**Background**

A maker of network switches needs a three-port cage with heat sinks for plug-in QSFP+ modules. It sits on the switch's circuit board behind the front panel, over connectors that are already soldered. Technicians swap modules from the aisle while the switch runs.

**Goals**

- Keep a 3.5 W module below 70 °C in every port, in 35 °C air moving front to rear at 2.5 m/s.
- Take a module with a push of 60 N at most, and hold it against a 125 N pull.
- Let the module's own slider release it with 6 N at most on each side.
- Keep its grip and earthing through 100 insertions.
- Shield lanes of 14 Gb/s at module, panel and board.

**Constraints**

- Volume: 200,000 a year. Factory cost: US$4 at most.
- Room: 67 mm wide, 60 mm deep from the panel gasket, 18 mm above the board with modules in. Mass: 40 g at most.
- Service: −55 to 105 °C.
- Modules (SFF-8436): 18.35 × 8.5 mm, at a pitch of 19 mm. Clear port: at least 18.65 × 8.8 mm. Latching edge: 29.9 mm ahead of the module stop.
- Connectors: 18.2 mm wide, 5.35 mm high, from 2.9 mm ahead of the stop to 9.9 mm behind it.
- Panel gasket: 41.8 mm ahead of the stop. Board edge: 37 mm ahead at most.
- Board (SFF-8683): 1.45 mm thick or more, with 1.05 mm plated holes. Each port boundary offers two rows: 30.1, 21.1, 12.1 and 3.1 mm ahead of the stop and 7.6 behind; or 34.6, 25.6, 16.6 and 7.6 ahead and 3.1 behind. Two more holes lie 10.6 mm behind for each port; the nearer is 2.2 mm left of its middle.
- A second cage may sit opposite, under a board of 3 mm or more. No hole can serve both.
- The cage goes on without heat or screws.
- The maker is a stamping and die-casting shop. It cannot saw extruded bar in quantity, and assembles by hand.

The designer's answer:

Positions count from the module stop: "ahead" is toward the panel. Heights count from the board.

## What the modules and the board ask

A 125 N pull on two latches is 62.5 N each. The stop must take the full 60 N push. A module has 0.4 mm of free height in an 8.9 mm port, so its top can lie anywhere in that range. Heat must cross that changing gap.

## Fitting three ports into a 19 mm pitch

**1. Shared sheet walls.** A clear port of 18.65 mm leaves 0.35 mm for the wall between two ports. Our thinnest cast wall, 0.6 mm, leaves 18.4 mm. Three separate cages put two 0.25 mm sheets there and leave 18.5 mm. One shared 0.25 mm sheet leaves 18.75 mm, so the cage is one shell with two dividers.

**2. Hard nickel silver for the walls.** The latches are cut from the walls, so the strip must be springy (C77000, yield 620 MPa). Plain steel strip would rust at its cut edges unless plated after stamping. Nickel silver needs no plating, which serves the cost.

**3. A separate floor.** The dividers go up into the shell from below, with their springs already on. A floor folded from the shell would have to be bent by hand after that. A separate plate snaps on: two upturned tabs a side pass over lances in the shell. The 67 mm width leaves almost 5 mm beside each wall, so these locks sit outside, within the flange's width. The floor ends 3.2 mm ahead of the stop, 0.3 mm short of the connectors. Three skirts bend down there to the board's ground.

## Latching and stopping a module

**4. Latches that a pull drives inward.** Each flap is 5.8 mm long, rooted at the front, and stands 0.66 mm into the port. A pull pushes its tip forward and swings it further in. With a rigid root, pressing it flush takes 3 × 125,000 × 0.0031 × 0.66 / 5.8³, about 4 N. A divider carries two flaps that lean opposite ways, so one is above mid-height and the other below.

**5. A stop hung from the roof.** The tab is 12 mm wide and hangs 1.4 mm. With the module on the floor the lever is 1.025 mm: 60 × 1.025 / (12 × 0.25² / 6) = 492 MPa. Direct stress adds 20 MPa, and 512 MPa is below the yield of 620. A 10 mm tab would see 590 + 24 = 614 MPa, with almost no margin.

## Getting 3.5 W out of a module that moves

**6. A sink that rides on the module.** A fixed sink leaves up to 0.4 mm of air. Even over 18 × 42 mm that costs 3.5 × 0.0004 / (0.027 × 0.000756) = 69 K, and 104 °C is too hot. A soft pad would be rubbed by every insertion. So each sink floats, with a boss through a roof window. A 30° bevel lifts it 0.25 mm, or 0.65 mm with the module against the roof.

**7. Cast pins.** The base alone has 756 mm² on top; at an assumed 80 W/m²K that costs 58 K. Seventy-two pins bring the area to about 2,150 mm² and the rise to 20 K. Extruded fins are out, as we cannot saw them. Six unbroken cast fins would have more side area, but would block the clip's cross bar.

**8. Aluminium, for mass.** A sink is about 1,950 mm³: 5.3 g in A380, 12.9 g in zinc. Three zinc sinks would take the cage from 35 g to about 58 g.

**9. One clip for each sink.** Neighbouring modules lift their sinks by different amounts, so a shared clip would load them unequally. Each clip is 0.2 mm full-hard 301 stainless. Its foot lies under two roof hooks, and its rear leg snaps over a lance in the back wall. The 60 mm depth leaves room for that leg. Four tongues press the sink's end ledges, with an estimated 5.5 N at 0.25 mm of lift and 8.7 N at 0.65 mm, still to be tested.

## Closing the gaps

**10. Thin separate fingers.** Twelve springs carry 54 fingers on the port walls. A finger bowed to 4.7 mm radius in 0.05 mm strip sees 125,000 × 0.025 / 4.725 = 660 MPa when flattened, below the 750 MPa yield of spring temper. Cut from the 0.25 mm wall with the same bow, it would see over 3,000 MPa. The springs stay bare for welding.

**11. A cast flange.** Bent-out sheet would leave open corners. A zinc ring, 60.4 × 12.8 × 2 mm, gives the gasket a continuous face. Twenty-eight ribs, 0.03 mm tight on the cage's nose, break up the seam.

## Holding to the board

**12. Press-fit pins.** Twenty-three eyes, 1.2 mm wide, close in the 1.05 mm holes. Shoulders stop the press stroke. Walls and dividers use the two hole rows in turn, so a cage turned over beneath meets the unused row at every boundary. Each flange hangs 1.1 mm past its board face, so two leave 0.8 mm between them on a 3 mm board.

## Making the pieces

- **Shell, floor, dividers:** progressive dies; one thickness, with reliefs at the bends.
- **Springs:** progressive die, with a flat land for the welds.
- **Flange:** hot-chamber zinc casting, tumbled, plated with copper, nickel and tin; 1° draft.
- **Sinks:** die cast with 1.5° draft; boss faced flat, gate trimmed, nickel plated.
- **Clips:** one progressive die; smallest bend radius 0.8 mm, four thicknesses; tongues bent further than they sit.
- **Bought:** strip and casting metal only.

## Assembly

1. Weld the springs to shell, dividers and floor.
2. Push the dividers up into the roof slots; curl three lugs of each over.
3. Push the floor up over the dividers' pins until its tabs snap.
4. Push the flange on, and stake six mouth tabs outward into its pockets.
5. Lay the sinks in their windows.
6. Slide each clip's foot under its hooks and snap its rear leg down.
7. Gauge the ports and check the pins.

## Check against the brief

| Target | Verdict |
|---|---|
| Module below 70 °C | To be tested. 35 + 20 K leaves 15 K for the contact and for air warming along the pins: a thin margin. Both must be worked out before release; the height limit leaves 2.1 mm for taller pins |
| Insertion 60 N at most | To be tested; the stop takes 60 N at 512 MPa, below its yield of 620 |
| Hold 125 N | To be tested; estimate 90 to 100 N a latch. With its tip free, the root would yield (62.5 × 0.66 / 0.025 = 1,650 MPa), so the support from the module's pocket must be calculated first |
| Release 6 N a side | To be tested; estimate about 4 N at the tip with the latch flush |
| 100 insertions | To be tested; fingers stay elastic by calculation, latch roots may not |
| Shielding | To be tested |
| 67 × 60 mm, 18 mm high | Met: 60.4 × 53.1 mm; 15.9 mm high at full lift |
| 40 g | Met, 35 g |
| −55 to 105 °C | To be tested; all pieces are metal |
| Clear port | Met at nominal size only, with nothing to spare over the flattened springs: 18.75 × 8.9 mm between bare walls, less 2 × 0.05 mm each way, is 18.65 × 8.8 mm. A port 8.85 mm high would miss by 0.05 mm there. A divider's 0.04 mm play in its slots leaves 18.61 mm (18.57 mm in the middle port, between two dividers), a miss: thinner springs or dividers, and a higher roof, must make room for tolerances |
| Stop, latch, gasket and hole positions | Met as drawn: latch tips 29.9 mm and gasket face 41.8 mm ahead, pins on the listed holes. The dividers' heels clear the board edge by 0.4 mm, and the walls clear each connector by 0.275 mm a side |
| Second cage opposite | Met on a 3 mm board |
| No heat or screws | Met |
| US$4 | Not costed; unplated strip, snap locks and cast sinks serve it. Metal, plating, welding and hand assembly are still to be summed |

Weak spots:

- With a module hard against one wall, that latch's root would see about 910 MPa if the wall were rigid, over its yield of 620. With the wall's give counted, the estimate is 575 MPa, with peaks up to 760, and a set of about 0.01 mm. This stays open: the flap must lean less, or grow longer behind shorter springs, until the peaks stay below yield.
- The ends of the clip's slits may yield locally once, at full lift. The force left after that needs a calculation, and wider tongues if it is too low.
- A lifted sink leaves a 0.25 to 0.65 mm gap round its window, which the shielding test must cover; if it leaks, the window needs a spring gasket, not in the model yet.
- A cage pressed out of its board is scrap.

design.py (build123d, millimetres) builds the pieces and their assembly, and ends with product, the parts list, where each made piece names the folder of its shop programs. Its other words: bodies: what moves as one, the first standing still; joins: how the copies of a body hold; joints: a tree, each at 0 in the pose drawn; holds_by: the pair that keeps a setting, or hand, or load; flexible: thin and springy; stops: copies that meet at the end of a range; order: each copy with the way it comes from, and how far; show: about six seconds of the product at work; stands: false if it is held, hung or bolted down; mounted: what a wall, door or bench holds; set: formed after fitting; bends: pressed aside as the other moves; part_of: the larger machine; limbs: a latch, tab or flap that bends as part of its piece; yearly: how many are made in a year; spec: the ratings, loads, sizes and flows of such a product; turn: leaves its place by turning.

FILE: design.py
from math import cos, pi, radians, sin, tan

from build123d import *


# Cage pieces: y = 0 is the modules' hard stop, z = 0 the host board.
T, R, SLIT = 0.25, 0.4, 0.3  # sheet, inside radius, width of reliefs
FIT, PLAY = 0.04, 0.15  # play a side: across a sheet's thickness, and between cut edges
PITCH = 19  # QSFP cage, SFF-8683: each port is 18.75 x 8.9 between its walls, and 18.65 x 8.8 over flattened springs
PORTS = (-PITCH, 0, PITCH)
DIVIDERS = (-PITCH / 2, PITCH / 2)
WALL = 1.5 * PITCH  # middle of a side wall
FRONT, REAR = -41.8, 10.6  # mouth and gasket face; middle of the rear wall
FLOOR, ROOF = 0.6, 9.75  # upper faces
MID = (FLOOR + ROOF - T) / 2
EDGE, NOSE_EDGE = 0.25, 0.75  # lower edge of the walls, and of their nose in the flange
FLOOR_END = -3.2  # clear of the host's connectors
WALL_END = REAR - T / 2 - R
FOOT, FOOT_X, FEET_Y = (0.9, 3, FLOOR - T), 4.5, (-30, -17)  # lances that stand the floor on the board: length, width, rise
SKIRT_W, SKIRT_ANGLE, SKIRT_FREE = 15, 20, 3  # the floor's rear edge presses on the board's chassis ground

# Press-fit pins for plated holes of 1.05, in the staggered rows of the SFF-8683 host layout
PIN_PITCH, TAIL, PIN_W, NECK, EYE_W, EYE_L, SHOULDER = 9, 2.2, 1.2, 0.9, 0.5, 1.7, 2.4
ROW_LEFT = [-30.1 + i * PIN_PITCH for i in range(4)] + [7.6]
ROW_RIGHT = [-34.6 + i * PIN_PITCH for i in range(4)] + [3.1]
DIVIDER_ROWS = (ROW_RIGHT, ROW_LEFT)  # the rows alternate, so that a cage under the board shares no hole
REAR_PIN = -2.2  # from a port's middle: the nearer of the layout's two rear holes
ARCH_Y, ARCH_Z = (-1.5, 6.2), 1.2  # notch in the left wall, beside the connector

# Module latches, 29.9 ahead of the hard stop as in SFF-8683: high on a port's left; low on its right
LATCH_TIP, LATCH_L, LATCH_W, LATCH_NOSE, LATCH_ANGLE, LATCH_GAP = -29.9, 5.8, 2.4, 1.8, 6.5, 0.6
LATCH_ROOT, LATCH_OFF = LATCH_TIP - LATCH_L, (LATCH_W + SLIT) / 2
LATCH_SWING, LATCH_MOST = 4.5, 6  # to the side of a module 18.35 wide: centred, and pushed against that wall
STOP_W, STOP_H = 12, 1.4  # tab that hangs from the roof
WINDOW_W, WINDOW_L = 14, 30  # for the sink's boss

# Locks between the cage's pieces
LANCE_L, LANCE_W, LANCE_RISE = 1.5, 1.5, 0.35
LOCK = (LANCE_L, LANCE_W, LANCE_RISE)
TAB_W, TAB_TOP, TAB_LEAD, TAB_EYE, TAB_CATCH, LUG_W, STUB_W = 3.4, 5.1, 0.7, 2, 3.5, 4.8, 1.2
FLAP_Y, FLAP_Z, EAR_Y, EAR_Z, EAR_R, EAR_CATCH = 9.2, (1.4, 9), 6.2, (2.1, 4.9), 0.4, 7.2
KEY_H, KEY_LAP, KEY_RISE = 1.4, 1, 0.55  # divider lugs, curled over on the roof
SPUR_Z, PROUD = (2, 4), 0.6  # divider's spur in the rear wall, and how far spur and pegs stand out
FLARE_L, FLARE_ANGLE, FLARE_WIDE, FLARE_NARROW = 0.6, 45, 3.4, 2.2
PEG_L, PEGS_Y = 1, (-24.5, -13.5, -2.5)  # plain divider lugs

# Flange
FLANGE_W, FLANGE_Z, FLANGE_T, FLANGE_R, DRAFT = 60.4, (-1.1, 11.7), 2, 1.2, 1
PAD_X, PAD_W, PAD_L, CHIN_L, CHIN_TOP = 4.4, 2, 0.9, 0.7, 1.1
SEAT, SEAT_W, SEAT_H = 1, 2.4, 0.2  # keys in the opening that seat in the roof's notches
HEEL_Y, HEEL_L = FRONT + FLANGE_T + CHIN_L, 1.7
TOE_L, TOE_H, TOE_LEAD, TOE_NOTCH = 0.6, 0.6, 0.2, 1.5  # the dividers' toes, in notches under the chin
OPENING_R, OPENING_PLAY, FACE_R = 0.4, 0.12, 0.25
CRUSH_W, CRUSH_L, CRUSH, CRUSH_PITCH, CRUSH_Z = 0.6, 0.3, 0.03, PITCH / 4, 2.5  # ribs that close the seam round the nose
# The dividers' lugs in the roof: place, length, play, and the way they are curled; the first backs the flange
KEYS = ((FRONT + FLANGE_T + HEEL_L / 2, HEEL_L, PLAY, -1), (-35.8, 2, FIT, 1), (9.15, 1, PLAY, 1))

LEAF_T, LEAF_BOW, LEAF_R = 0.05, 0.71, 4.7  # on this radius a finger springs back from lying flat
LEAF_ROOT, LEAF_CREST, LEAF_TIP = 1.4, 3.75, 5.5  # from the mouth
FINGER_PITCH, FINGER_GAP, LEAF_LAND, LEAF_HOLE, LEAF_HOLE_Y = 2.9, 0.35, 0.65, 0.4, 0.45
RELIEF_L, RELIEF_R, SIDE_SETBACK = FLARE_L + PLAY, 0.15, 0.35  # notches that leave the staked tabs bare for the punch
LEAF_FREE = 2  # degrees by which the tips press on the wall

# Heat sink and clip: their origin is on the roof, under the middle of the pins
SINK_Y, SINK_W, SINK_L, SINK_H = -12.7, 18, 42, 5.5
LEDGE, RIB, SINK_DRAFT = 1.5, 1.85, 1.5  # top of the base and of its ribs
FIN, FINS_X, ROWS, ROW_PITCH = 1.3, (-7.4, -5, -1.2, 1.2, 5, 7.4), 12, 3
BOSS_H, BEVEL, BEVEL_H, MODULE_H = 0.9, 30, 0.8, 8.5  # the bevel begins inside the roof's thickness
BOSS_W, BOSS_Y = WINDOW_W - 2 * PLAY, (-WINDOW_L + 3 * PLAY - SINK_Y, -PLAY - SINK_Y)
LIFT, LIFT_MOST = FLOOR + MODULE_H + BOSS_H - ROOF, BOSS_H - T  # a module on the floor, and against the roof
CLIP_T, CLIP_R, CLIP_TOP, STRAP_TOP = 0.2, 0.8, 2.9, 1.85
CLIP_END = 23.6  # middle of an end strap; the rear one lies just behind the rear wall
ARM_X, ARM_L, RAIL_IN, RAIL_L, RAIL_TOP = (7.1, 8.35), 5.2, 8.15, 42.6, 3.9
TONGUE_X, TONGUE_W, TONGUE_FLAT, TONGUE_L, TONGUE_TIP, TONGUE_CURL, TONGUE_R = 5.6, 2.2, 3.1, 5.4, 0.65, 0.1, 1.2
SLIT_W = ARM_X[0] - TONGUE_X - TONGUE_W / 2
TIE_W = 0.9  # a bar between the sink's middle rows joins the rails for the die, and keeps the clip from sliding
TONGUE_FREE = (13, 10)  # degrees of preload, front and rear, for 5 N or more on a module
HOOK_X, HOOK_W, HOOK_L = 2.4, 2.4, 1  # roof tabs curled over the clip's foot; their backs stop the sink
HOOK_Y, HOOK_Z = SINK_Y - SINK_L / 2 - PLAY - R - T, 2 * R
LEG_W, LEG_Z, CATCH_W, CATCH_Z, CATCH_BAR = 5.5, 0, 2.5, -3, 1  # the rear strap's leg, with an eye for a lance in the rear wall
CATCH = (LANCE_L, CATCH_W, LANCE_RISE)  # the eye's bar bears on the lance's tip, and is too thick to slip behind it

LOW = (Align.CENTER, Align.MIN)


def span(u0, u1, v0, v1, mode=Mode.ADD):
    """A rectangle between limits, in the open sketch."""
    with Locations(((u0 + u1) / 2, (v0 + v1) / 2)):
        Rectangle(abs(u1 - u0), abs(v1 - v0), mode=mode)


def strip(plane, points, width, t=T, r=R):
    """Bent sheet whose middle runs through points on plane; r is the inside radius, or one for each bend."""
    points = [Vector(p) for p in points]
    radii = r if isinstance(r, tuple) else [r] * len(points)
    with BuildPart() as bent:
        with BuildSketch(plane):
            with BuildLine():
                here = points[0]
                for before, corner, after, radius in zip(points, points[1:], points[2:], radii):
                    into, out = (corner - before).normalized(), (after - corner).normalized()
                    setback = (radius + t / 2) * tan(radians(into.get_angle(out)) / 2)
                    Line(here, corner - into * setback)
                    here = corner + out * setback
                    TangentArc(corner - into * setback, here, tangent=into)
                Line(here, points[-1])
            trace(line_width=t)
        extrude(amount=width / 2, both=True)
    return bent.part


def tab_plane(at, along, out):
    """Section plane of a tab: x along the tab, y the way it is bent."""
    return Plane(at, x_dir=along, z_dir=Vector(along).cross(Vector(out)))


def tabs(planes, length, width, angle, gap=0):
    """Slit tabs with their roots on the planes' origins, bent by angle, in the open part."""
    with Locations(*planes):
        with Locations((-SLIT, 0)):
            Box(SLIT + length + gap, T, width + 2 * SLIT, align=(Align.MIN, Align.CENTER, Align.CENTER), mode=Mode.SUBTRACT)
        root = [(-SLIT, 0), (0, 0)] if angle else [(-SLIT, 0)]
        add(strip(Plane.XY, root + [(length * cos(radians(angle)), length * sin(radians(angle)))], width))


def lances(places, length, width, rise):
    """Sheared ramps in the open part; places: tip, way along, way out."""
    planes = [tab_plane(*place) for place in places]
    for lift, mode in ((0, Mode.SUBTRACT), (rise, Mode.ADD)):
        with BuildSketch(*planes) as ramps:
            Polygon((-length, -T / 2), (0, lift - T / 2), (0, lift + T / 2), (-length, T / 2), align=None)
        extrude(ramps.sketch, amount=width / 2, both=True, mode=mode)


def taper():
    """What a latch's outer edge loses toward its nose; its inner edge stays by the port's mid-height."""
    with BuildPart() as wedge:
        with BuildSketch(Plane.XZ):
            edge, end = -LATCH_W / 2, LATCH_L + PLAY
            Polygon((SLIT, edge), (end, edge), (end, LATCH_W / 2 - LATCH_NOSE), align=None)
        extrude(amount=1, both=True)
    return wedge.part


def latches(walls):
    """Module latches; walls: x, and the way that the latch leans."""
    for x, way in walls:
        root = tab_plane((x, LATCH_ROOT, MID + way * LATCH_OFF), (0, 1, 0), (way, 0, 0))
        tabs([root], LATCH_L / cos(radians(LATCH_ANGLE)), LATCH_W, LATCH_ANGLE, LATCH_GAP)
        with Locations(root):
            add(taper(), mode=Mode.SUBTRACT)


def hook():
    """A tab of the roof, curled up and forward from under the sink."""
    with BuildPart() as curl:
        with BuildSketch(Plane.YZ):
            with BuildLine():
                root = Line((-SLIT, -T / 2), (0, -T / 2))
                bend = JernArc(root @ 1, (1, 0), R + T / 2, 180)
                Line(bend @ 1, (-HOOK_L, HOOK_Z + T / 2))
            trace(line_width=T)
        extrude(amount=HOOK_W / 2, both=True)
    return curl.part


def flares(places, width, staked):
    """Tabs at the mouth, staked outward into the flange; places: x, z and the way out."""
    tabs([tab_plane((x, FRONT + FLARE_L, z), (0, -1, 0), out) for x, z, out in places], FLARE_L, width, FLARE_ANGLE * staked)


def pins(row):
    """Eye-of-needle pins under shoulders that seat on the board, in the open sketch."""
    with Locations([(u, 0) for u in row]):
        Rectangle(SHOULDER, FLOOR, align=LOW)
        Rectangle(NECK, 2 * FLOOR)
        with Locations((0, PIN_W - TAIL)):
            Ellipse(PIN_W / 2, PIN_W)
            SlotOverall(EYE_L, EYE_W, rotation=90, mode=Mode.SUBTRACT)


def floor_locks(side):
    """Places of the bottom plate's tabs and flat lugs on one side: between that wall's pins."""
    row = ROW_RIGHT if side < 0 else ROW_LEFT
    return row[1:3], (row[0], row[3])


def side_wall(side):
    """Outline of the left (-1) or right (1) wall."""
    uprights, lugs = floor_locks(side)
    with BuildSketch() as wall:
        span(FRONT, WALL_END, EDGE, ROOF - T - R)
        span(FRONT, HEEL_Y, 0, NOSE_EDGE, Mode.SUBTRACT)
        span(HEEL_Y, HEEL_Y + HEEL_L, 0, FLOOR)  # the flange's chin bears on this heel
        if side < 0:
            span(*ARCH_Y, 0, ARCH_Z, Mode.SUBTRACT)
        for y in lugs:
            span(y - LUG_W / 2 - PLAY, min(y + LUG_W / 2, FLOOR_END) + PLAY, 0, FLOOR, Mode.SUBTRACT)
        with Locations([(y, 0) for y in uprights]):
            Rectangle(TAB_W + 2 * SLIT, FLOOR + R, align=LOW, mode=Mode.SUBTRACT)
            Rectangle(STUB_W, FLOOR + R, align=LOW)
        pins(ROW_LEFT if side < 0 else ROW_RIGHT)
    return wall.sketch


# Lances: tip, way along, way out
LOCKS = [((s * WALL, y, TAB_CATCH), (0, 0, 1), (s, 0, 0)) for s in (-1, 1) for y in floor_locks(s)[0]]
LOCKS += [((s * WALL, EAR_CATCH, sum(EAR_Z) / 2), (0, -1, 0), (s, 0, 0)) for s in (-1, 1)]
CATCHES = [((x, REAR, ROOF + CATCH_Z), (0, 0, -1), (0, 1, 0)) for x in PORTS]
FEET = [((x + s * FOOT_X, y, FLOOR - T / 2), (0, -1, 0), (0, 0, -1)) for x in PORTS for s in (-1, 1) for y in FEET_Y]


def make_shell(staked=True):
    """Roof, sides and rear wall in one piece; it leaves the die with the tabs at its mouth still straight."""
    roof, knee = ROOF - T / 2, ROOF - T - 2 * R
    flap = WALL + T + FIT
    with BuildPart() as shell:
        # Roof and sides
        add(strip(Plane.XZ.offset(-(FRONT + WALL_END) / 2), [(-WALL, knee), (-WALL, roof), (WALL, roof), (WALL, knee)], WALL_END - FRONT))
        for side in (-1, 1):
            with BuildSketch(Plane.YZ.offset(side * WALL)):
                add(side_wall(side))
            extrude(amount=T / 2, both=True)
        # Rear wall
        add(strip(Plane.YZ, [(WALL_END - 1, roof), (REAR, roof), (REAR, knee)], 2 * (WALL - T / 2 - R - SLIT)))
        with BuildSketch(Plane.XZ.offset(-REAR)):
            span(-WALL + 1, WALL - 1, EDGE, FLAP_Z[1])
            pins([x + REAR_PIN for x in PORTS])
            with Locations([(x, 0) for x in DIVIDERS]):
                Rectangle(T + 2 * FIT, SPUR_Z[1] + PLAY, align=LOW, mode=Mode.SUBTRACT)
        extrude(amount=T / 2, both=True)
        # Its flaps, locked on the sides
        for side in (-1, 1):
            corner = [(side * (WALL - 1), REAR), (side * flap, REAR), (side * flap, FLAP_Y)]
            add(strip(Plane.XY.offset(sum(FLAP_Z) / 2), corner, FLAP_Z[1] - FLAP_Z[0]))
            with BuildSketch(Plane.YZ.offset(side * flap)):
                span(EAR_Y, FLAP_Y, *EAR_Z)
                fillet(vertices().group_by(Axis.X)[0], EAR_R)
                with Locations((EAR_CATCH + LANCE_L / 2, sum(EAR_Z) / 2)):
                    Rectangle(LANCE_L + 2 * PLAY, LANCE_W + 2 * PLAY, mode=Mode.SUBTRACT)
            extrude(amount=T / 2, both=True)
        # Openings in the roof
        with BuildSketch(Plane.XY.offset(ROOF)):
            for x in PORTS:
                span(x - WINDOW_W / 2, x + WINDOW_W / 2, -WINDOW_L, 0)
                span(x - STOP_W / 2 - SLIT, x + STOP_W / 2 + SLIT, 0, T + R + SLIT)
            with Locations([(x + s * HOOK_X, HOOK_Y - SLIT) for x in PORTS for s in (-1, 1)]):
                Rectangle(HOOK_W + 2 * SLIT, pi * (R + T / 2) + HOOK_L + 2 * SLIT, align=LOW)
            for y, length, play, _ in KEYS:  # the close slot places the divider's latches
                with Locations([(x, y) for x in DIVIDERS]):
                    Rectangle(T + 2 * FIT, length + 2 * play)
            with Locations([(x, y) for x in DIVIDERS for y in PEGS_Y]):
                Rectangle(T + 2 * FIT, PEG_L + 2 * PLAY)
            with Locations((-PAD_X, FRONT), (PAD_X, FRONT)):
                Rectangle(SEAT_W + 2 * PLAY, SEAT, align=LOW)
        extrude(amount=-T, mode=Mode.SUBTRACT)
        # Hard stops, and the clips' hooks
        with Locations([(x, 0) for x in PORTS]):
            add(strip(Plane.YZ, [(1, roof), (T / 2, roof), (T / 2, ROOF - T - STOP_H)], STOP_W))
        with Locations([(x + s * HOOK_X, HOOK_Y, ROOF) for x in PORTS for s in (-1, 1)]):
            add(hook())
        latches([(-WALL, 1), (WALL, -1)])
        flares([(s * WALL, MID, (s, 0, 0)) for s in (-1, 1)], FLARE_NARROW, staked)
        flares([(x, roof, (0, 0, 1)) for x in DIVIDERS], FLARE_WIDE, staked)
        lances(LOCKS, *LOCK)
        lances(CATCHES, *CATCH)
    return shell.part


def make_bottom_plate(staked=True):
    z, inner = FLOOR - T / 2, WALL - T / 2 - FIT
    with BuildPart() as plate:
        with BuildSketch(Plane.XY.offset(FLOOR)):
            span(-inner, inner, FRONT, FLOOR_END)
            for side in (-1, 1):
                for y in floor_locks(side)[1]:
                    span(0, side * (WALL + T / 2), y - LUG_W / 2, min(y + LUG_W / 2, FLOOR_END))
                with Locations([(side * WALL, y) for y in floor_locks(side)[0]]):
                    Rectangle(2 * (R + SLIT), TAB_W + 2 * SLIT, mode=Mode.SUBTRACT)
            # Slots for the dividers' shoulders and heels
            with Locations([(x, y) for x, row in zip(DIVIDERS, DIVIDER_ROWS) for y in row if y < 0]):
                Rectangle(T + 2 * FIT, SHOULDER + 2 * PLAY, mode=Mode.SUBTRACT)
            for x in DIVIDERS:
                span(x - T / 2 - FIT, x + T / 2 + FIT, HEEL_Y - TOE_L - PLAY, HEEL_Y + HEEL_L + PLAY, Mode.SUBTRACT)
        extrude(amount=-T)
        lances(FEET, *FOOT)
        # Skirts that close the gap to the board ahead of the connectors
        lean = radians(SKIRT_ANGLE)
        skirt = (z - T / 2 * cos(lean)) / sin(lean)
        tabs([tab_plane((x, FLOOR_END - skirt, z), (0, 1, 0), (0, 0, -1)) for x in PORTS], skirt, SKIRT_W, SKIRT_ANGLE)
        # Tabs, with an eye for the shell's lance and a slot for its stub
        for side in (-1, 1):
            x = side * (WALL + T + FIT)
            for y in floor_locks(side)[0]:
                add(strip(Plane.XZ.offset(-y), [(side * (inner - 1), z), (x, z), (x, TAB_TOP - TAB_LEAD), (x + side * T, TAB_TOP)], TAB_W))
            with BuildSketch(Plane.YZ.offset(side * (WALL - R - SLIT))):
                for y in floor_locks(side)[0]:
                    span(y - TAB_EYE / 2, y + TAB_EYE / 2, TAB_CATCH - TAB_EYE, TAB_CATCH + PLAY)
                    span(y - STUB_W / 2 - PLAY, y + STUB_W / 2 + PLAY, 0, FLOOR + R + PLAY)
            extrude(amount=side * 2, mode=Mode.SUBTRACT)
        flares([(x, z, (0, 0, -1)) for x in DIVIDERS], FLARE_WIDE, staked)
    return plate.part


def make_divider(row, staked=True):
    """It leaves the die with its keys straight."""
    top, lap, sole = ROOF - T, ROOF + T / 2, FLANGE_Z[0]
    with BuildPart() as divider:
        with BuildSketch(Plane.YZ):
            # Heel and toe, ahead of the board's edge: they carry the flange's lower bar, and with it the floor
            span(HEEL_Y - TOE_L, HEEL_Y, sole, sole + TOE_H)
            chamfer(vertices().group_by(Axis.X)[0].sort_by(Axis.Y)[-1], TOE_LEAD)
            span(HEEL_Y, HEEL_Y + HEEL_L, sole, FLOOR)
            span(FRONT, WALL_END, FLOOR, top)
            span(REAR - 1, REAR + T / 2 + PROUD, *SPUR_Z)
            pins(row)
            with Locations([(y, top) for y in PEGS_Y]):
                Rectangle(PEG_L, T + PROUD, align=LOW)
            with Locations((FRONT + LEAF_HOLE_Y, MID)):
                Circle(LEAF_HOLE / 2, mode=Mode.SUBTRACT)
        extrude(amount=T / 2, both=True)
        for y, length, _, way in KEYS:
            end = [(0, lap + KEY_RISE), (way * KEY_LAP, lap)] if staked else [(0, top + KEY_H)]
            add(strip(Plane.XZ.offset(-y), [(0, top - SLIT), *end], length))
        latches([(0, -1), (0, 1)])
    return divider.part


def make_left_divider(staked=True):
    return make_divider(DIVIDER_ROWS[0], staked)


def make_right_divider(staked=True):
    return make_divider(DIVIDER_ROWS[1], staked)

def make_flange():
    low, high = FLANGE_Z
    back = FRONT + FLANGE_T
    wide, tall = 2 * (WALL + OPENING_PLAY) + T, ROOF - FLOOR + T + 2 * OPENING_PLAY
    with BuildPart() as flange:
        with BuildSketch(Plane.XZ.offset(-back)):
            with Locations((0, (low + high) / 2)):
                RectangleRounded(FLANGE_W, high - low, FLANGE_R)
        extrude(amount=FLANGE_T, taper=DRAFT)
        fillet(flange.faces().sort_by(Axis.Y)[0].edges(), FACE_R)
        # Pads and chin on its back
        with BuildSketch(Plane.XZ.offset(-back)):
            for s in (-1, 1):
                span(s * PAD_X - PAD_W / 2, s * PAD_X + PAD_W / 2, ROOF, high)
                span(s * WALL, s * FLANGE_W / 2, MID - PAD_W / 2, MID + PAD_W / 2)
        extrude(amount=-PAD_L, taper=DRAFT)
        with BuildSketch(Plane.XZ.offset(-back)):
            with Locations((0, (low + high) / 2)):
                RectangleRounded(FLANGE_W, high - low, FLANGE_R)
            span(-FLANGE_W, FLANGE_W, CHIN_TOP, high, Mode.SUBTRACT)
            with Locations([(x, low) for x in DIVIDERS]):
                Rectangle(TOE_NOTCH, 2 * TOE_H, mode=Mode.SUBTRACT)
        extrude(amount=-CHIN_L, taper=DRAFT)
        # Opening, drafted both ways from the keys' seat
        with BuildSketch(Plane.XZ.offset(-FRONT - SEAT)) as opening:
            with Locations((0, MID)):
                RectangleRounded(wide, tall, OPENING_R)
        extrude(amount=-FLANGE_T - PAD_L, taper=-DRAFT, mode=Mode.SUBTRACT)
        with BuildSketch(Plane.XZ.offset(-FRONT - SEAT)):
            add(opening.sketch_local)
            for s in (-1, 1):
                span(s * PAD_X - SEAT_W / 2, s * PAD_X + SEAT_W / 2, ROOF - SEAT_H, high, Mode.SUBTRACT)
        extrude(amount=SEAT, taper=-DRAFT, mode=Mode.SUBTRACT)
        # Crush ribs behind the seat, with a ramp toward the back
        ribs = [((x + i * CRUSH_PITCH, z), (0, 0, s)) for x in PORTS for i in (-1.5, -0.5, 0.5, 1.5) for z, s in ((ROOF, 1), (FLOOR - T, -1))]
        ribs += [((s * (WALL + T / 2), MID + z), (s, 0, 0)) for s in (-1, 1) for z in (-CRUSH_Z, CRUSH_Z)]
        with BuildSketch(*[tab_plane((x, FRONT + SEAT, z), (0, 1, 0), out) for (x, z), out in ribs]):
            Polygon((0, -CRUSH), (CRUSH_L, -CRUSH), (FLANGE_T - SEAT, OPENING_PLAY + FIT), (0, OPENING_PLAY + FIT), align=None)
        extrude(amount=CRUSH_W / 2, both=True)
        # Bevelled pockets for the staked tabs
        pockets = [((s * (WALL + T / 2), MID), (s, 0, 0), FLARE_NARROW) for s in (-1, 1)]
        pockets += [((x, z), (0, 0, s), FLARE_WIDE) for x in DIVIDERS for z, s in ((ROOF, 1), (FLOOR - T, -1))]
        for (x, z), out, width in pockets:
            root = FLARE_L + T / 2 * tan(radians(FLARE_ANGLE / 2))
            with BuildSketch(tab_plane((x, FRONT + root, z), (0, -1, 0), out)):
                Polygon((0, 0), (root, 0), (root, root * tan(radians(FLARE_ANGLE))), align=None)
            extrude(amount=width / 2 + SLIT, both=True, mode=Mode.SUBTRACT)
    return flange.part

def make_spring(fingers, tabs_x=(), tab_w=0, setback=0):
    """Lies on z = 0 with its welded land at y = 0, notched round the wall's staked tabs; the fingers' tips slide."""
    z = LEAF_T / 2
    bow = [(0, z), (setback + LEAF_ROOT, z), (setback + LEAF_CREST, LEAF_BOW + z), (setback + LEAF_TIP, z)]
    with BuildPart() as spring:
        add(strip(Plane.YZ, bow, fingers * FINGER_PITCH - FINGER_GAP, LEAF_T, LEAF_R))
        with BuildSketch():
            with Locations((0, LEAF_LAND + 2 * setback)), GridLocations(FINGER_PITCH, 0, fingers - 1, 1):
                Rectangle(FINGER_GAP, LEAF_TIP, align=LOW)
            for x in tabs_x:
                with Locations((x, 0)):
                    RectangleRounded(tab_w + 2 * SLIT, 2 * RELIEF_L, RELIEF_R)
        extrude(amount=1, mode=Mode.SUBTRACT)
    return spring.part


def make_wide_spring():
    return make_spring(6, DIVIDERS, FLARE_WIDE)


def make_side_spring():
    return make_spring(3, [0], FLARE_NARROW, SIDE_SETBACK)


def make_narrow_spring():
    with BuildPart() as spring:
        add(make_spring(3))
        with Locations((0, LEAF_HOLE_Y)):  # the welding jig's pin passes through the divider and both its springs
            Hole(LEAF_HOLE / 2)
    return spring.part


def make_heat_sink(stock=0):
    """As cast, its boss has stock for facing."""
    with BuildPart() as sink:
        with BuildSketch():
            Rectangle(SINK_W, SINK_L)
        extrude(amount=LEDGE, taper=SINK_DRAFT)
        # Rows of pins, each on a low rib, with a ledge at both ends
        with BuildSketch(Plane.XY.offset(LEDGE)):
            with GridLocations(0, ROW_PITCH, 1, ROWS):
                Rectangle(SINK_W - 2 * LEDGE * tan(radians(SINK_DRAFT)), FIN)
        extrude(amount=RIB - LEDGE, taper=SINK_DRAFT)
        with BuildSketch(Plane.XY.offset(LEDGE)):
            with Locations([(x, 0) for x in FINS_X]), GridLocations(0, ROW_PITCH, 1, ROWS):
                Rectangle(FIN, FIN)
        extrude(amount=SINK_H - LEDGE, taper=SINK_DRAFT)
        # Boss that rides on the module: a bevel leads in, and its rear end bears on the window's edge
        with BuildSketch(-Plane.XY):
            span(-BOSS_W / 2, BOSS_W / 2, -BOSS_Y[0], -BOSS_Y[1])
        extrude(amount=BOSS_H + stock, taper=SINK_DRAFT)
        with BuildSketch(Plane.YZ):
            with Locations((BOSS_Y[0], BEVEL_H - BOSS_H)):
                Rectangle(BOSS_W, BOSS_W, rotation=-BEVEL, align=(Align.MIN, Align.MAX))
        extrude(amount=BOSS_W, both=True, mode=Mode.SUBTRACT)
    return sink.part


def make_clip():
    z, end, foot = CLIP_TOP - CLIP_T / 2, CLIP_END, HOOK_Z - CLIP_T / 2
    sheet = dict(t=CLIP_T, r=CLIP_R)
    with BuildPart() as clip:
        # Frame with its two end straps; the front one turns back as a foot under the roof's hooks
        frame = [(HOOK_Y - SINK_Y - FIT, foot), (-end, foot), (-end, z), (end, z), (end, CATCH_Z - CATCH_BAR)]
        add(strip(Plane.YZ, frame, 2 * ARM_X[1], **sheet))
        with BuildSketch(Plane.XY.offset(STRAP_TOP + SLIT_W / 2)):
            Rectangle(2 * ARM_X[0], 2 * end + 1)
            RectangleRounded(2 * RAIL_IN, 2 * (end - ARM_L), CLIP_R)
            Rectangle(2 * RAIL_IN, TIE_W, mode=Mode.SUBTRACT)
        extrude(amount=CLIP_TOP, mode=Mode.SUBTRACT)
        for s in (-1, 1):
            rail = s * (ARM_X[1] + CLIP_R + CLIP_T / 2)
            add(strip(Plane.XZ, [(s * RAIL_IN, z), (rail, z), (rail, RAIL_TOP)], RAIL_L, **sheet))
            # Tongues that press the sink's ledges
            tongue = [(end, STRAP_TOP), (end, z), (end - TONGUE_FLAT, z), (end - TONGUE_L, LEDGE),
                      (end - TONGUE_L - TONGUE_TIP, LEDGE + TONGUE_CURL)]
            with Locations((-TONGUE_X, 0), (TONGUE_X, 0)):
                add(strip(Plane.YZ, [(s * y, h) for y, h in tongue], TONGUE_W, CLIP_T, (CLIP_R, TONGUE_R, TONGUE_R)))
        # The gaps beside the tongues end round, in the straps
        with BuildSketch(Plane.XZ):
            with Locations((0, STRAP_TOP)):
                SlotOverall(2 * TONGUE_X - TONGUE_W, SLIT_W, align=LOW)
            with Locations([(s * (ARM_X[0] - SLIT_W / 2), STRAP_TOP) for s in (-1, 1)]):
                Circle(SLIT_W / 2, align=LOW)
        extrude(amount=end + 1, both=True, mode=Mode.SUBTRACT)
        # Rear strap: narrowed to a leg, so that it gives like the front one
        with BuildSketch(Plane.XZ.offset(-end)):
            with Locations((0, LEG_Z - PITCH / 2)), GridLocations(PITCH + LEG_W, 0, 2, 1):
                RectangleRounded(PITCH, PITCH, CLIP_R)
            with Locations((0, CATCH_Z)):
                RectangleRounded(CATCH_W + 2 * SLIT, LANCE_L, PLAY, align=LOW)
        extrude(amount=CLIP_T, both=True, mode=Mode.SUBTRACT)
    return clip.part


BOARD = Pos(0, 0, TAIL)


def on_wall(x, z, normal):
    """Place of a spring on a port's wall."""
    return BOARD * Location(Plane((x, FRONT, z), x_dir=Vector(0, 1, 0).cross(Vector(normal)), z_dir=normal))


if __name__ == "__main__":
    wide, side, narrow = make_wide_spring(), make_side_spring(), make_narrow_spring()
    sink, clip = make_heat_sink(), make_clip()
    assembly = Compound(children=[
        BOARD * make_shell(),  # Shell-1
        BOARD * make_bottom_plate(),  # Bottom plate-1
        BOARD * Pos(DIVIDERS[0], 0, 0) * make_left_divider(),  # Left divider-1
        BOARD * Pos(DIVIDERS[1], 0, 0) * make_right_divider(),  # Right divider-1
        BOARD * make_flange(),  # Flange-1
        *[on_wall(x, FLOOR, (0, 0, 1)) * wide for x in PORTS],  # Wide spring
        *[on_wall(x, ROOF - T, (0, 0, -1)) * wide for x in PORTS],  # Wide spring
        *[on_wall(s * (WALL - T / 2), MID, (-s, 0, 0)) * side for s in (-1, 1)],  # Side spring
        *[on_wall(x + s * T / 2, MID, (s, 0, 0)) * narrow for x in DIVIDERS for s in (-1, 1)],  # Narrow spring
        *[BOARD * Pos(x, SINK_Y, ROOF) * sink for x in PORTS],  # Heat sink
        *[BOARD * Pos(x, SINK_Y, ROOF) * clip for x in PORTS],  # Clip
    ])

UP, DOWN, AHEAD = [0, 0, 1], [0, 0, -1], [0, -1, 0]
NUMBERED = list(enumerate(PORTS, 1))
INNER = ["Left divider-1", "Right divider-1"]
WALLS = ["Shell-1", *sorted(2 * INNER), "Shell-1"]  # left and right of each port


def latch_limb(n):
    """The latch of WALLS[n], which a module's side bends back toward that wall."""
    way = 1 if n % 2 == 0 else -1
    x, z = (-way * WALL if WALLS[n] == "Shell-1" else 0), MID + way * LATCH_OFF
    half = (LATCH_W + SLIT) / 2
    return {"name": f"latch {n + 1}", "of": WALLS[n], "range": [0, LATCH_MOST],
            "at": [(n + 1) // 2 * PITCH - WALL, LATCH_ROOT, TAIL + z], "axis": [0, 0, way],
            "box": [[x - 1.2, LATCH_ROOT, z - half], [x + 1.2, LATCH_TIP + SLIT, z + half]]}


def swing(ports, angle):
    return {f"latch {2 * n - side}": angle for n in ports for side in (1, 0)}


product = {
    "name": "1x3 QSFP+ cage with riding heat sinks",
    "yearly": 200000,
    "pieces": {
        # The nickel silver is C77000: hard (yield 620 MPa or more) in the walls, spring temper (750) in the springs
        "Shell": {"folder": "shell", "material": "nickel silver", "finish": "nickel silver", "set": True},
        "Bottom plate": {"folder": "bottom_plate", "material": "nickel silver", "finish": "nickel silver", "set": True},
        "Left divider": {"folder": "left_divider", "material": "nickel silver", "finish": "nickel silver", "set": True},
        "Right divider": {"folder": "right_divider", "material": "nickel silver", "finish": "nickel silver", "set": True},
        "Flange": {"folder": "flange", "material": "zinc", "finish": "tin"},
        "Wide spring": {"folder": "wide_spring", "material": "nickel silver", "finish": "nickel silver", "flexible": True},
        "Side spring": {"folder": "side_spring", "material": "nickel silver", "finish": "nickel silver", "flexible": True},
        "Narrow spring": {"folder": "narrow_spring", "material": "nickel silver", "finish": "nickel silver", "flexible": True},
        "Heat sink": {"folder": "heat_sink", "material": "aluminium A380", "finish": "nickel"},
        "Clip": {"folder": "clip", "material": "stainless spring steel 301", "finish": "stainless steel", "flexible": True},
    },
    "bodies": {"cage": ["Shell-1"], **{f"sink {n}": [f"Heat sink-{n}"] for n, _ in NUMBERED}},
    "joins": [
        ["Bottom plate-1", "Shell-1", "snap"], ["Shell-1", "Flange-1", "stake"], ["Bottom plate-1", "Flange-1", "stake"],
        # The dividers' lugs are curled over, not upset
        *[[divider, "Shell-1", "stake"] for divider in INNER],
        # Laser spot welds through each spring's land, clear of the walls' staked tabs and notches
        *[[f"Wide spring-{n}", "Bottom plate-1" if n <= 3 else "Shell-1", "weld"] for n in range(1, 7)],
        *[[f"Side spring-{n}", "Shell-1", "weld"] for n in (1, 2)],
        *[[f"Narrow spring-{n}", wall, "weld"] for n, wall in enumerate(WALLS[1:-1], 1)],
        *[[f"Clip-{n}", "Shell-1", "snap"] for n, _ in NUMBERED],
    ],
    # A module lifts the sink and the clip returns it; it also tilts a little, to lie flat on the module
    "joints": [{"name": f"lift {n}", "type": "slide", "on": "cage", "moves": f"sink {n}", "at": [x, SINK_Y, TAIL + ROOF], "axis": UP,
                "range": [0, LIFT_MOST], "holds_by": "load"} for n, x in NUMBERED],
    "stops": [{"joint": f"lift {n}", "at": 0, "between": [f"Heat sink-{n}", "Shell-1"]} for n, _ in NUMBERED],
    "bends": [[f"Clip-{n}", f"Heat sink-{n}"] for n, _ in NUMBERED],
    "limbs": [latch_limb(n) for n in range(6)],
    "order": [
        {"put": ["Shell-1"]},
        {"put": [f"Wide spring-{n}" for n in (4, 5, 6)] + ["Side spring-1", "Side spring-2"], "from": DOWN, "travel": 15},
        *[step for n, divider in enumerate(INNER, 1) for step in (
            {"group": f"divider {n}", "steps": [
                {"put": [divider]},
                {"put": [f"Narrow spring-{2 * n - 1}"], "from": [-1, 0, 0], "travel": 5},
                {"put": [f"Narrow spring-{2 * n}"], "from": [1, 0, 0], "travel": 5}]},
            {"put": [f"@divider {n}"], "from": DOWN, "travel": 15})],
        {"group": "floor", "steps": [{"put": ["Bottom plate-1"]}, {"put": [f"Wide spring-{n}" for n in (1, 2, 3)], "from": UP, "travel": 8}]},
        {"put": ["@floor"], "from": DOWN, "travel": 10},
        {"put": ["Flange-1"], "from": AHEAD, "travel": 6},
        {"put": [f"Heat sink-{n}" for n, _ in NUMBERED], "from": UP, "travel": 8},
        # Each clip slides its foot under the hooks, and swings down until it snaps at the rear
        *[{"put": [f"Clip-{n}"], "turn": {"at": [x, HOOK_Y - HOOK_L, TAIL + ROOF + HOOK_Z], "axis": [1, 0, 0], "angle": 8},
           "path": [[0, -HOOK_L - PLAY, 0], [0, 0, 12]]} for n, x in NUMBERED],
    ],
    "show": [*[step for n, _ in NUMBERED for step in (
        {"move": swing([n], LATCH_SWING), "seconds": 0.5},
        {"move": {f"lift {n}": LIFT}, "seconds": 0.6},
        {"move": swing([n], 0), "seconds": 0.3})],
        {"move": swing((1, 2, 3), LATCH_SWING), "seconds": 0.5},
        {"move": {f"lift {n}": 0 for n, _ in NUMBERED}, "seconds": 0.8},
        {"move": swing((1, 2, 3), 0), "seconds": 0.5}],
    "stands": False, "mounted": ["Shell-1", *INNER], "part_of": "network switch",
    "spec": {
        "mates": [["Shell-1", "QSFP cage"]], "size": [FLANGE_W, 53.1, 17.45], "grams": 35, "celsius": [-55, 105],
        "air": {"in": AHEAD, "watts": 10.5, "rise": 15, "m_s": 2.5},
        # A module is pushed home with 60 N, and pulled on its two latches with 125 N
        "loads": [{"on": "Shell-1", "newtons": 60, "way": [0, 1, 0], "at": [0, 0, TAIL + ROOF - 1]},
                  {"on": "Shell-1", "newtons": 62.5, "way": AHEAD, "at": [-WALL + 0.6, LATCH_TIP, TAIL + MID + LATCH_OFF]},
                  {"on": INNER[0], "newtons": 62.5, "way": AHEAD, "at": [DIVIDERS[0] - 0.6, LATCH_TIP, TAIL + MID - LATCH_OFF]}]},
}
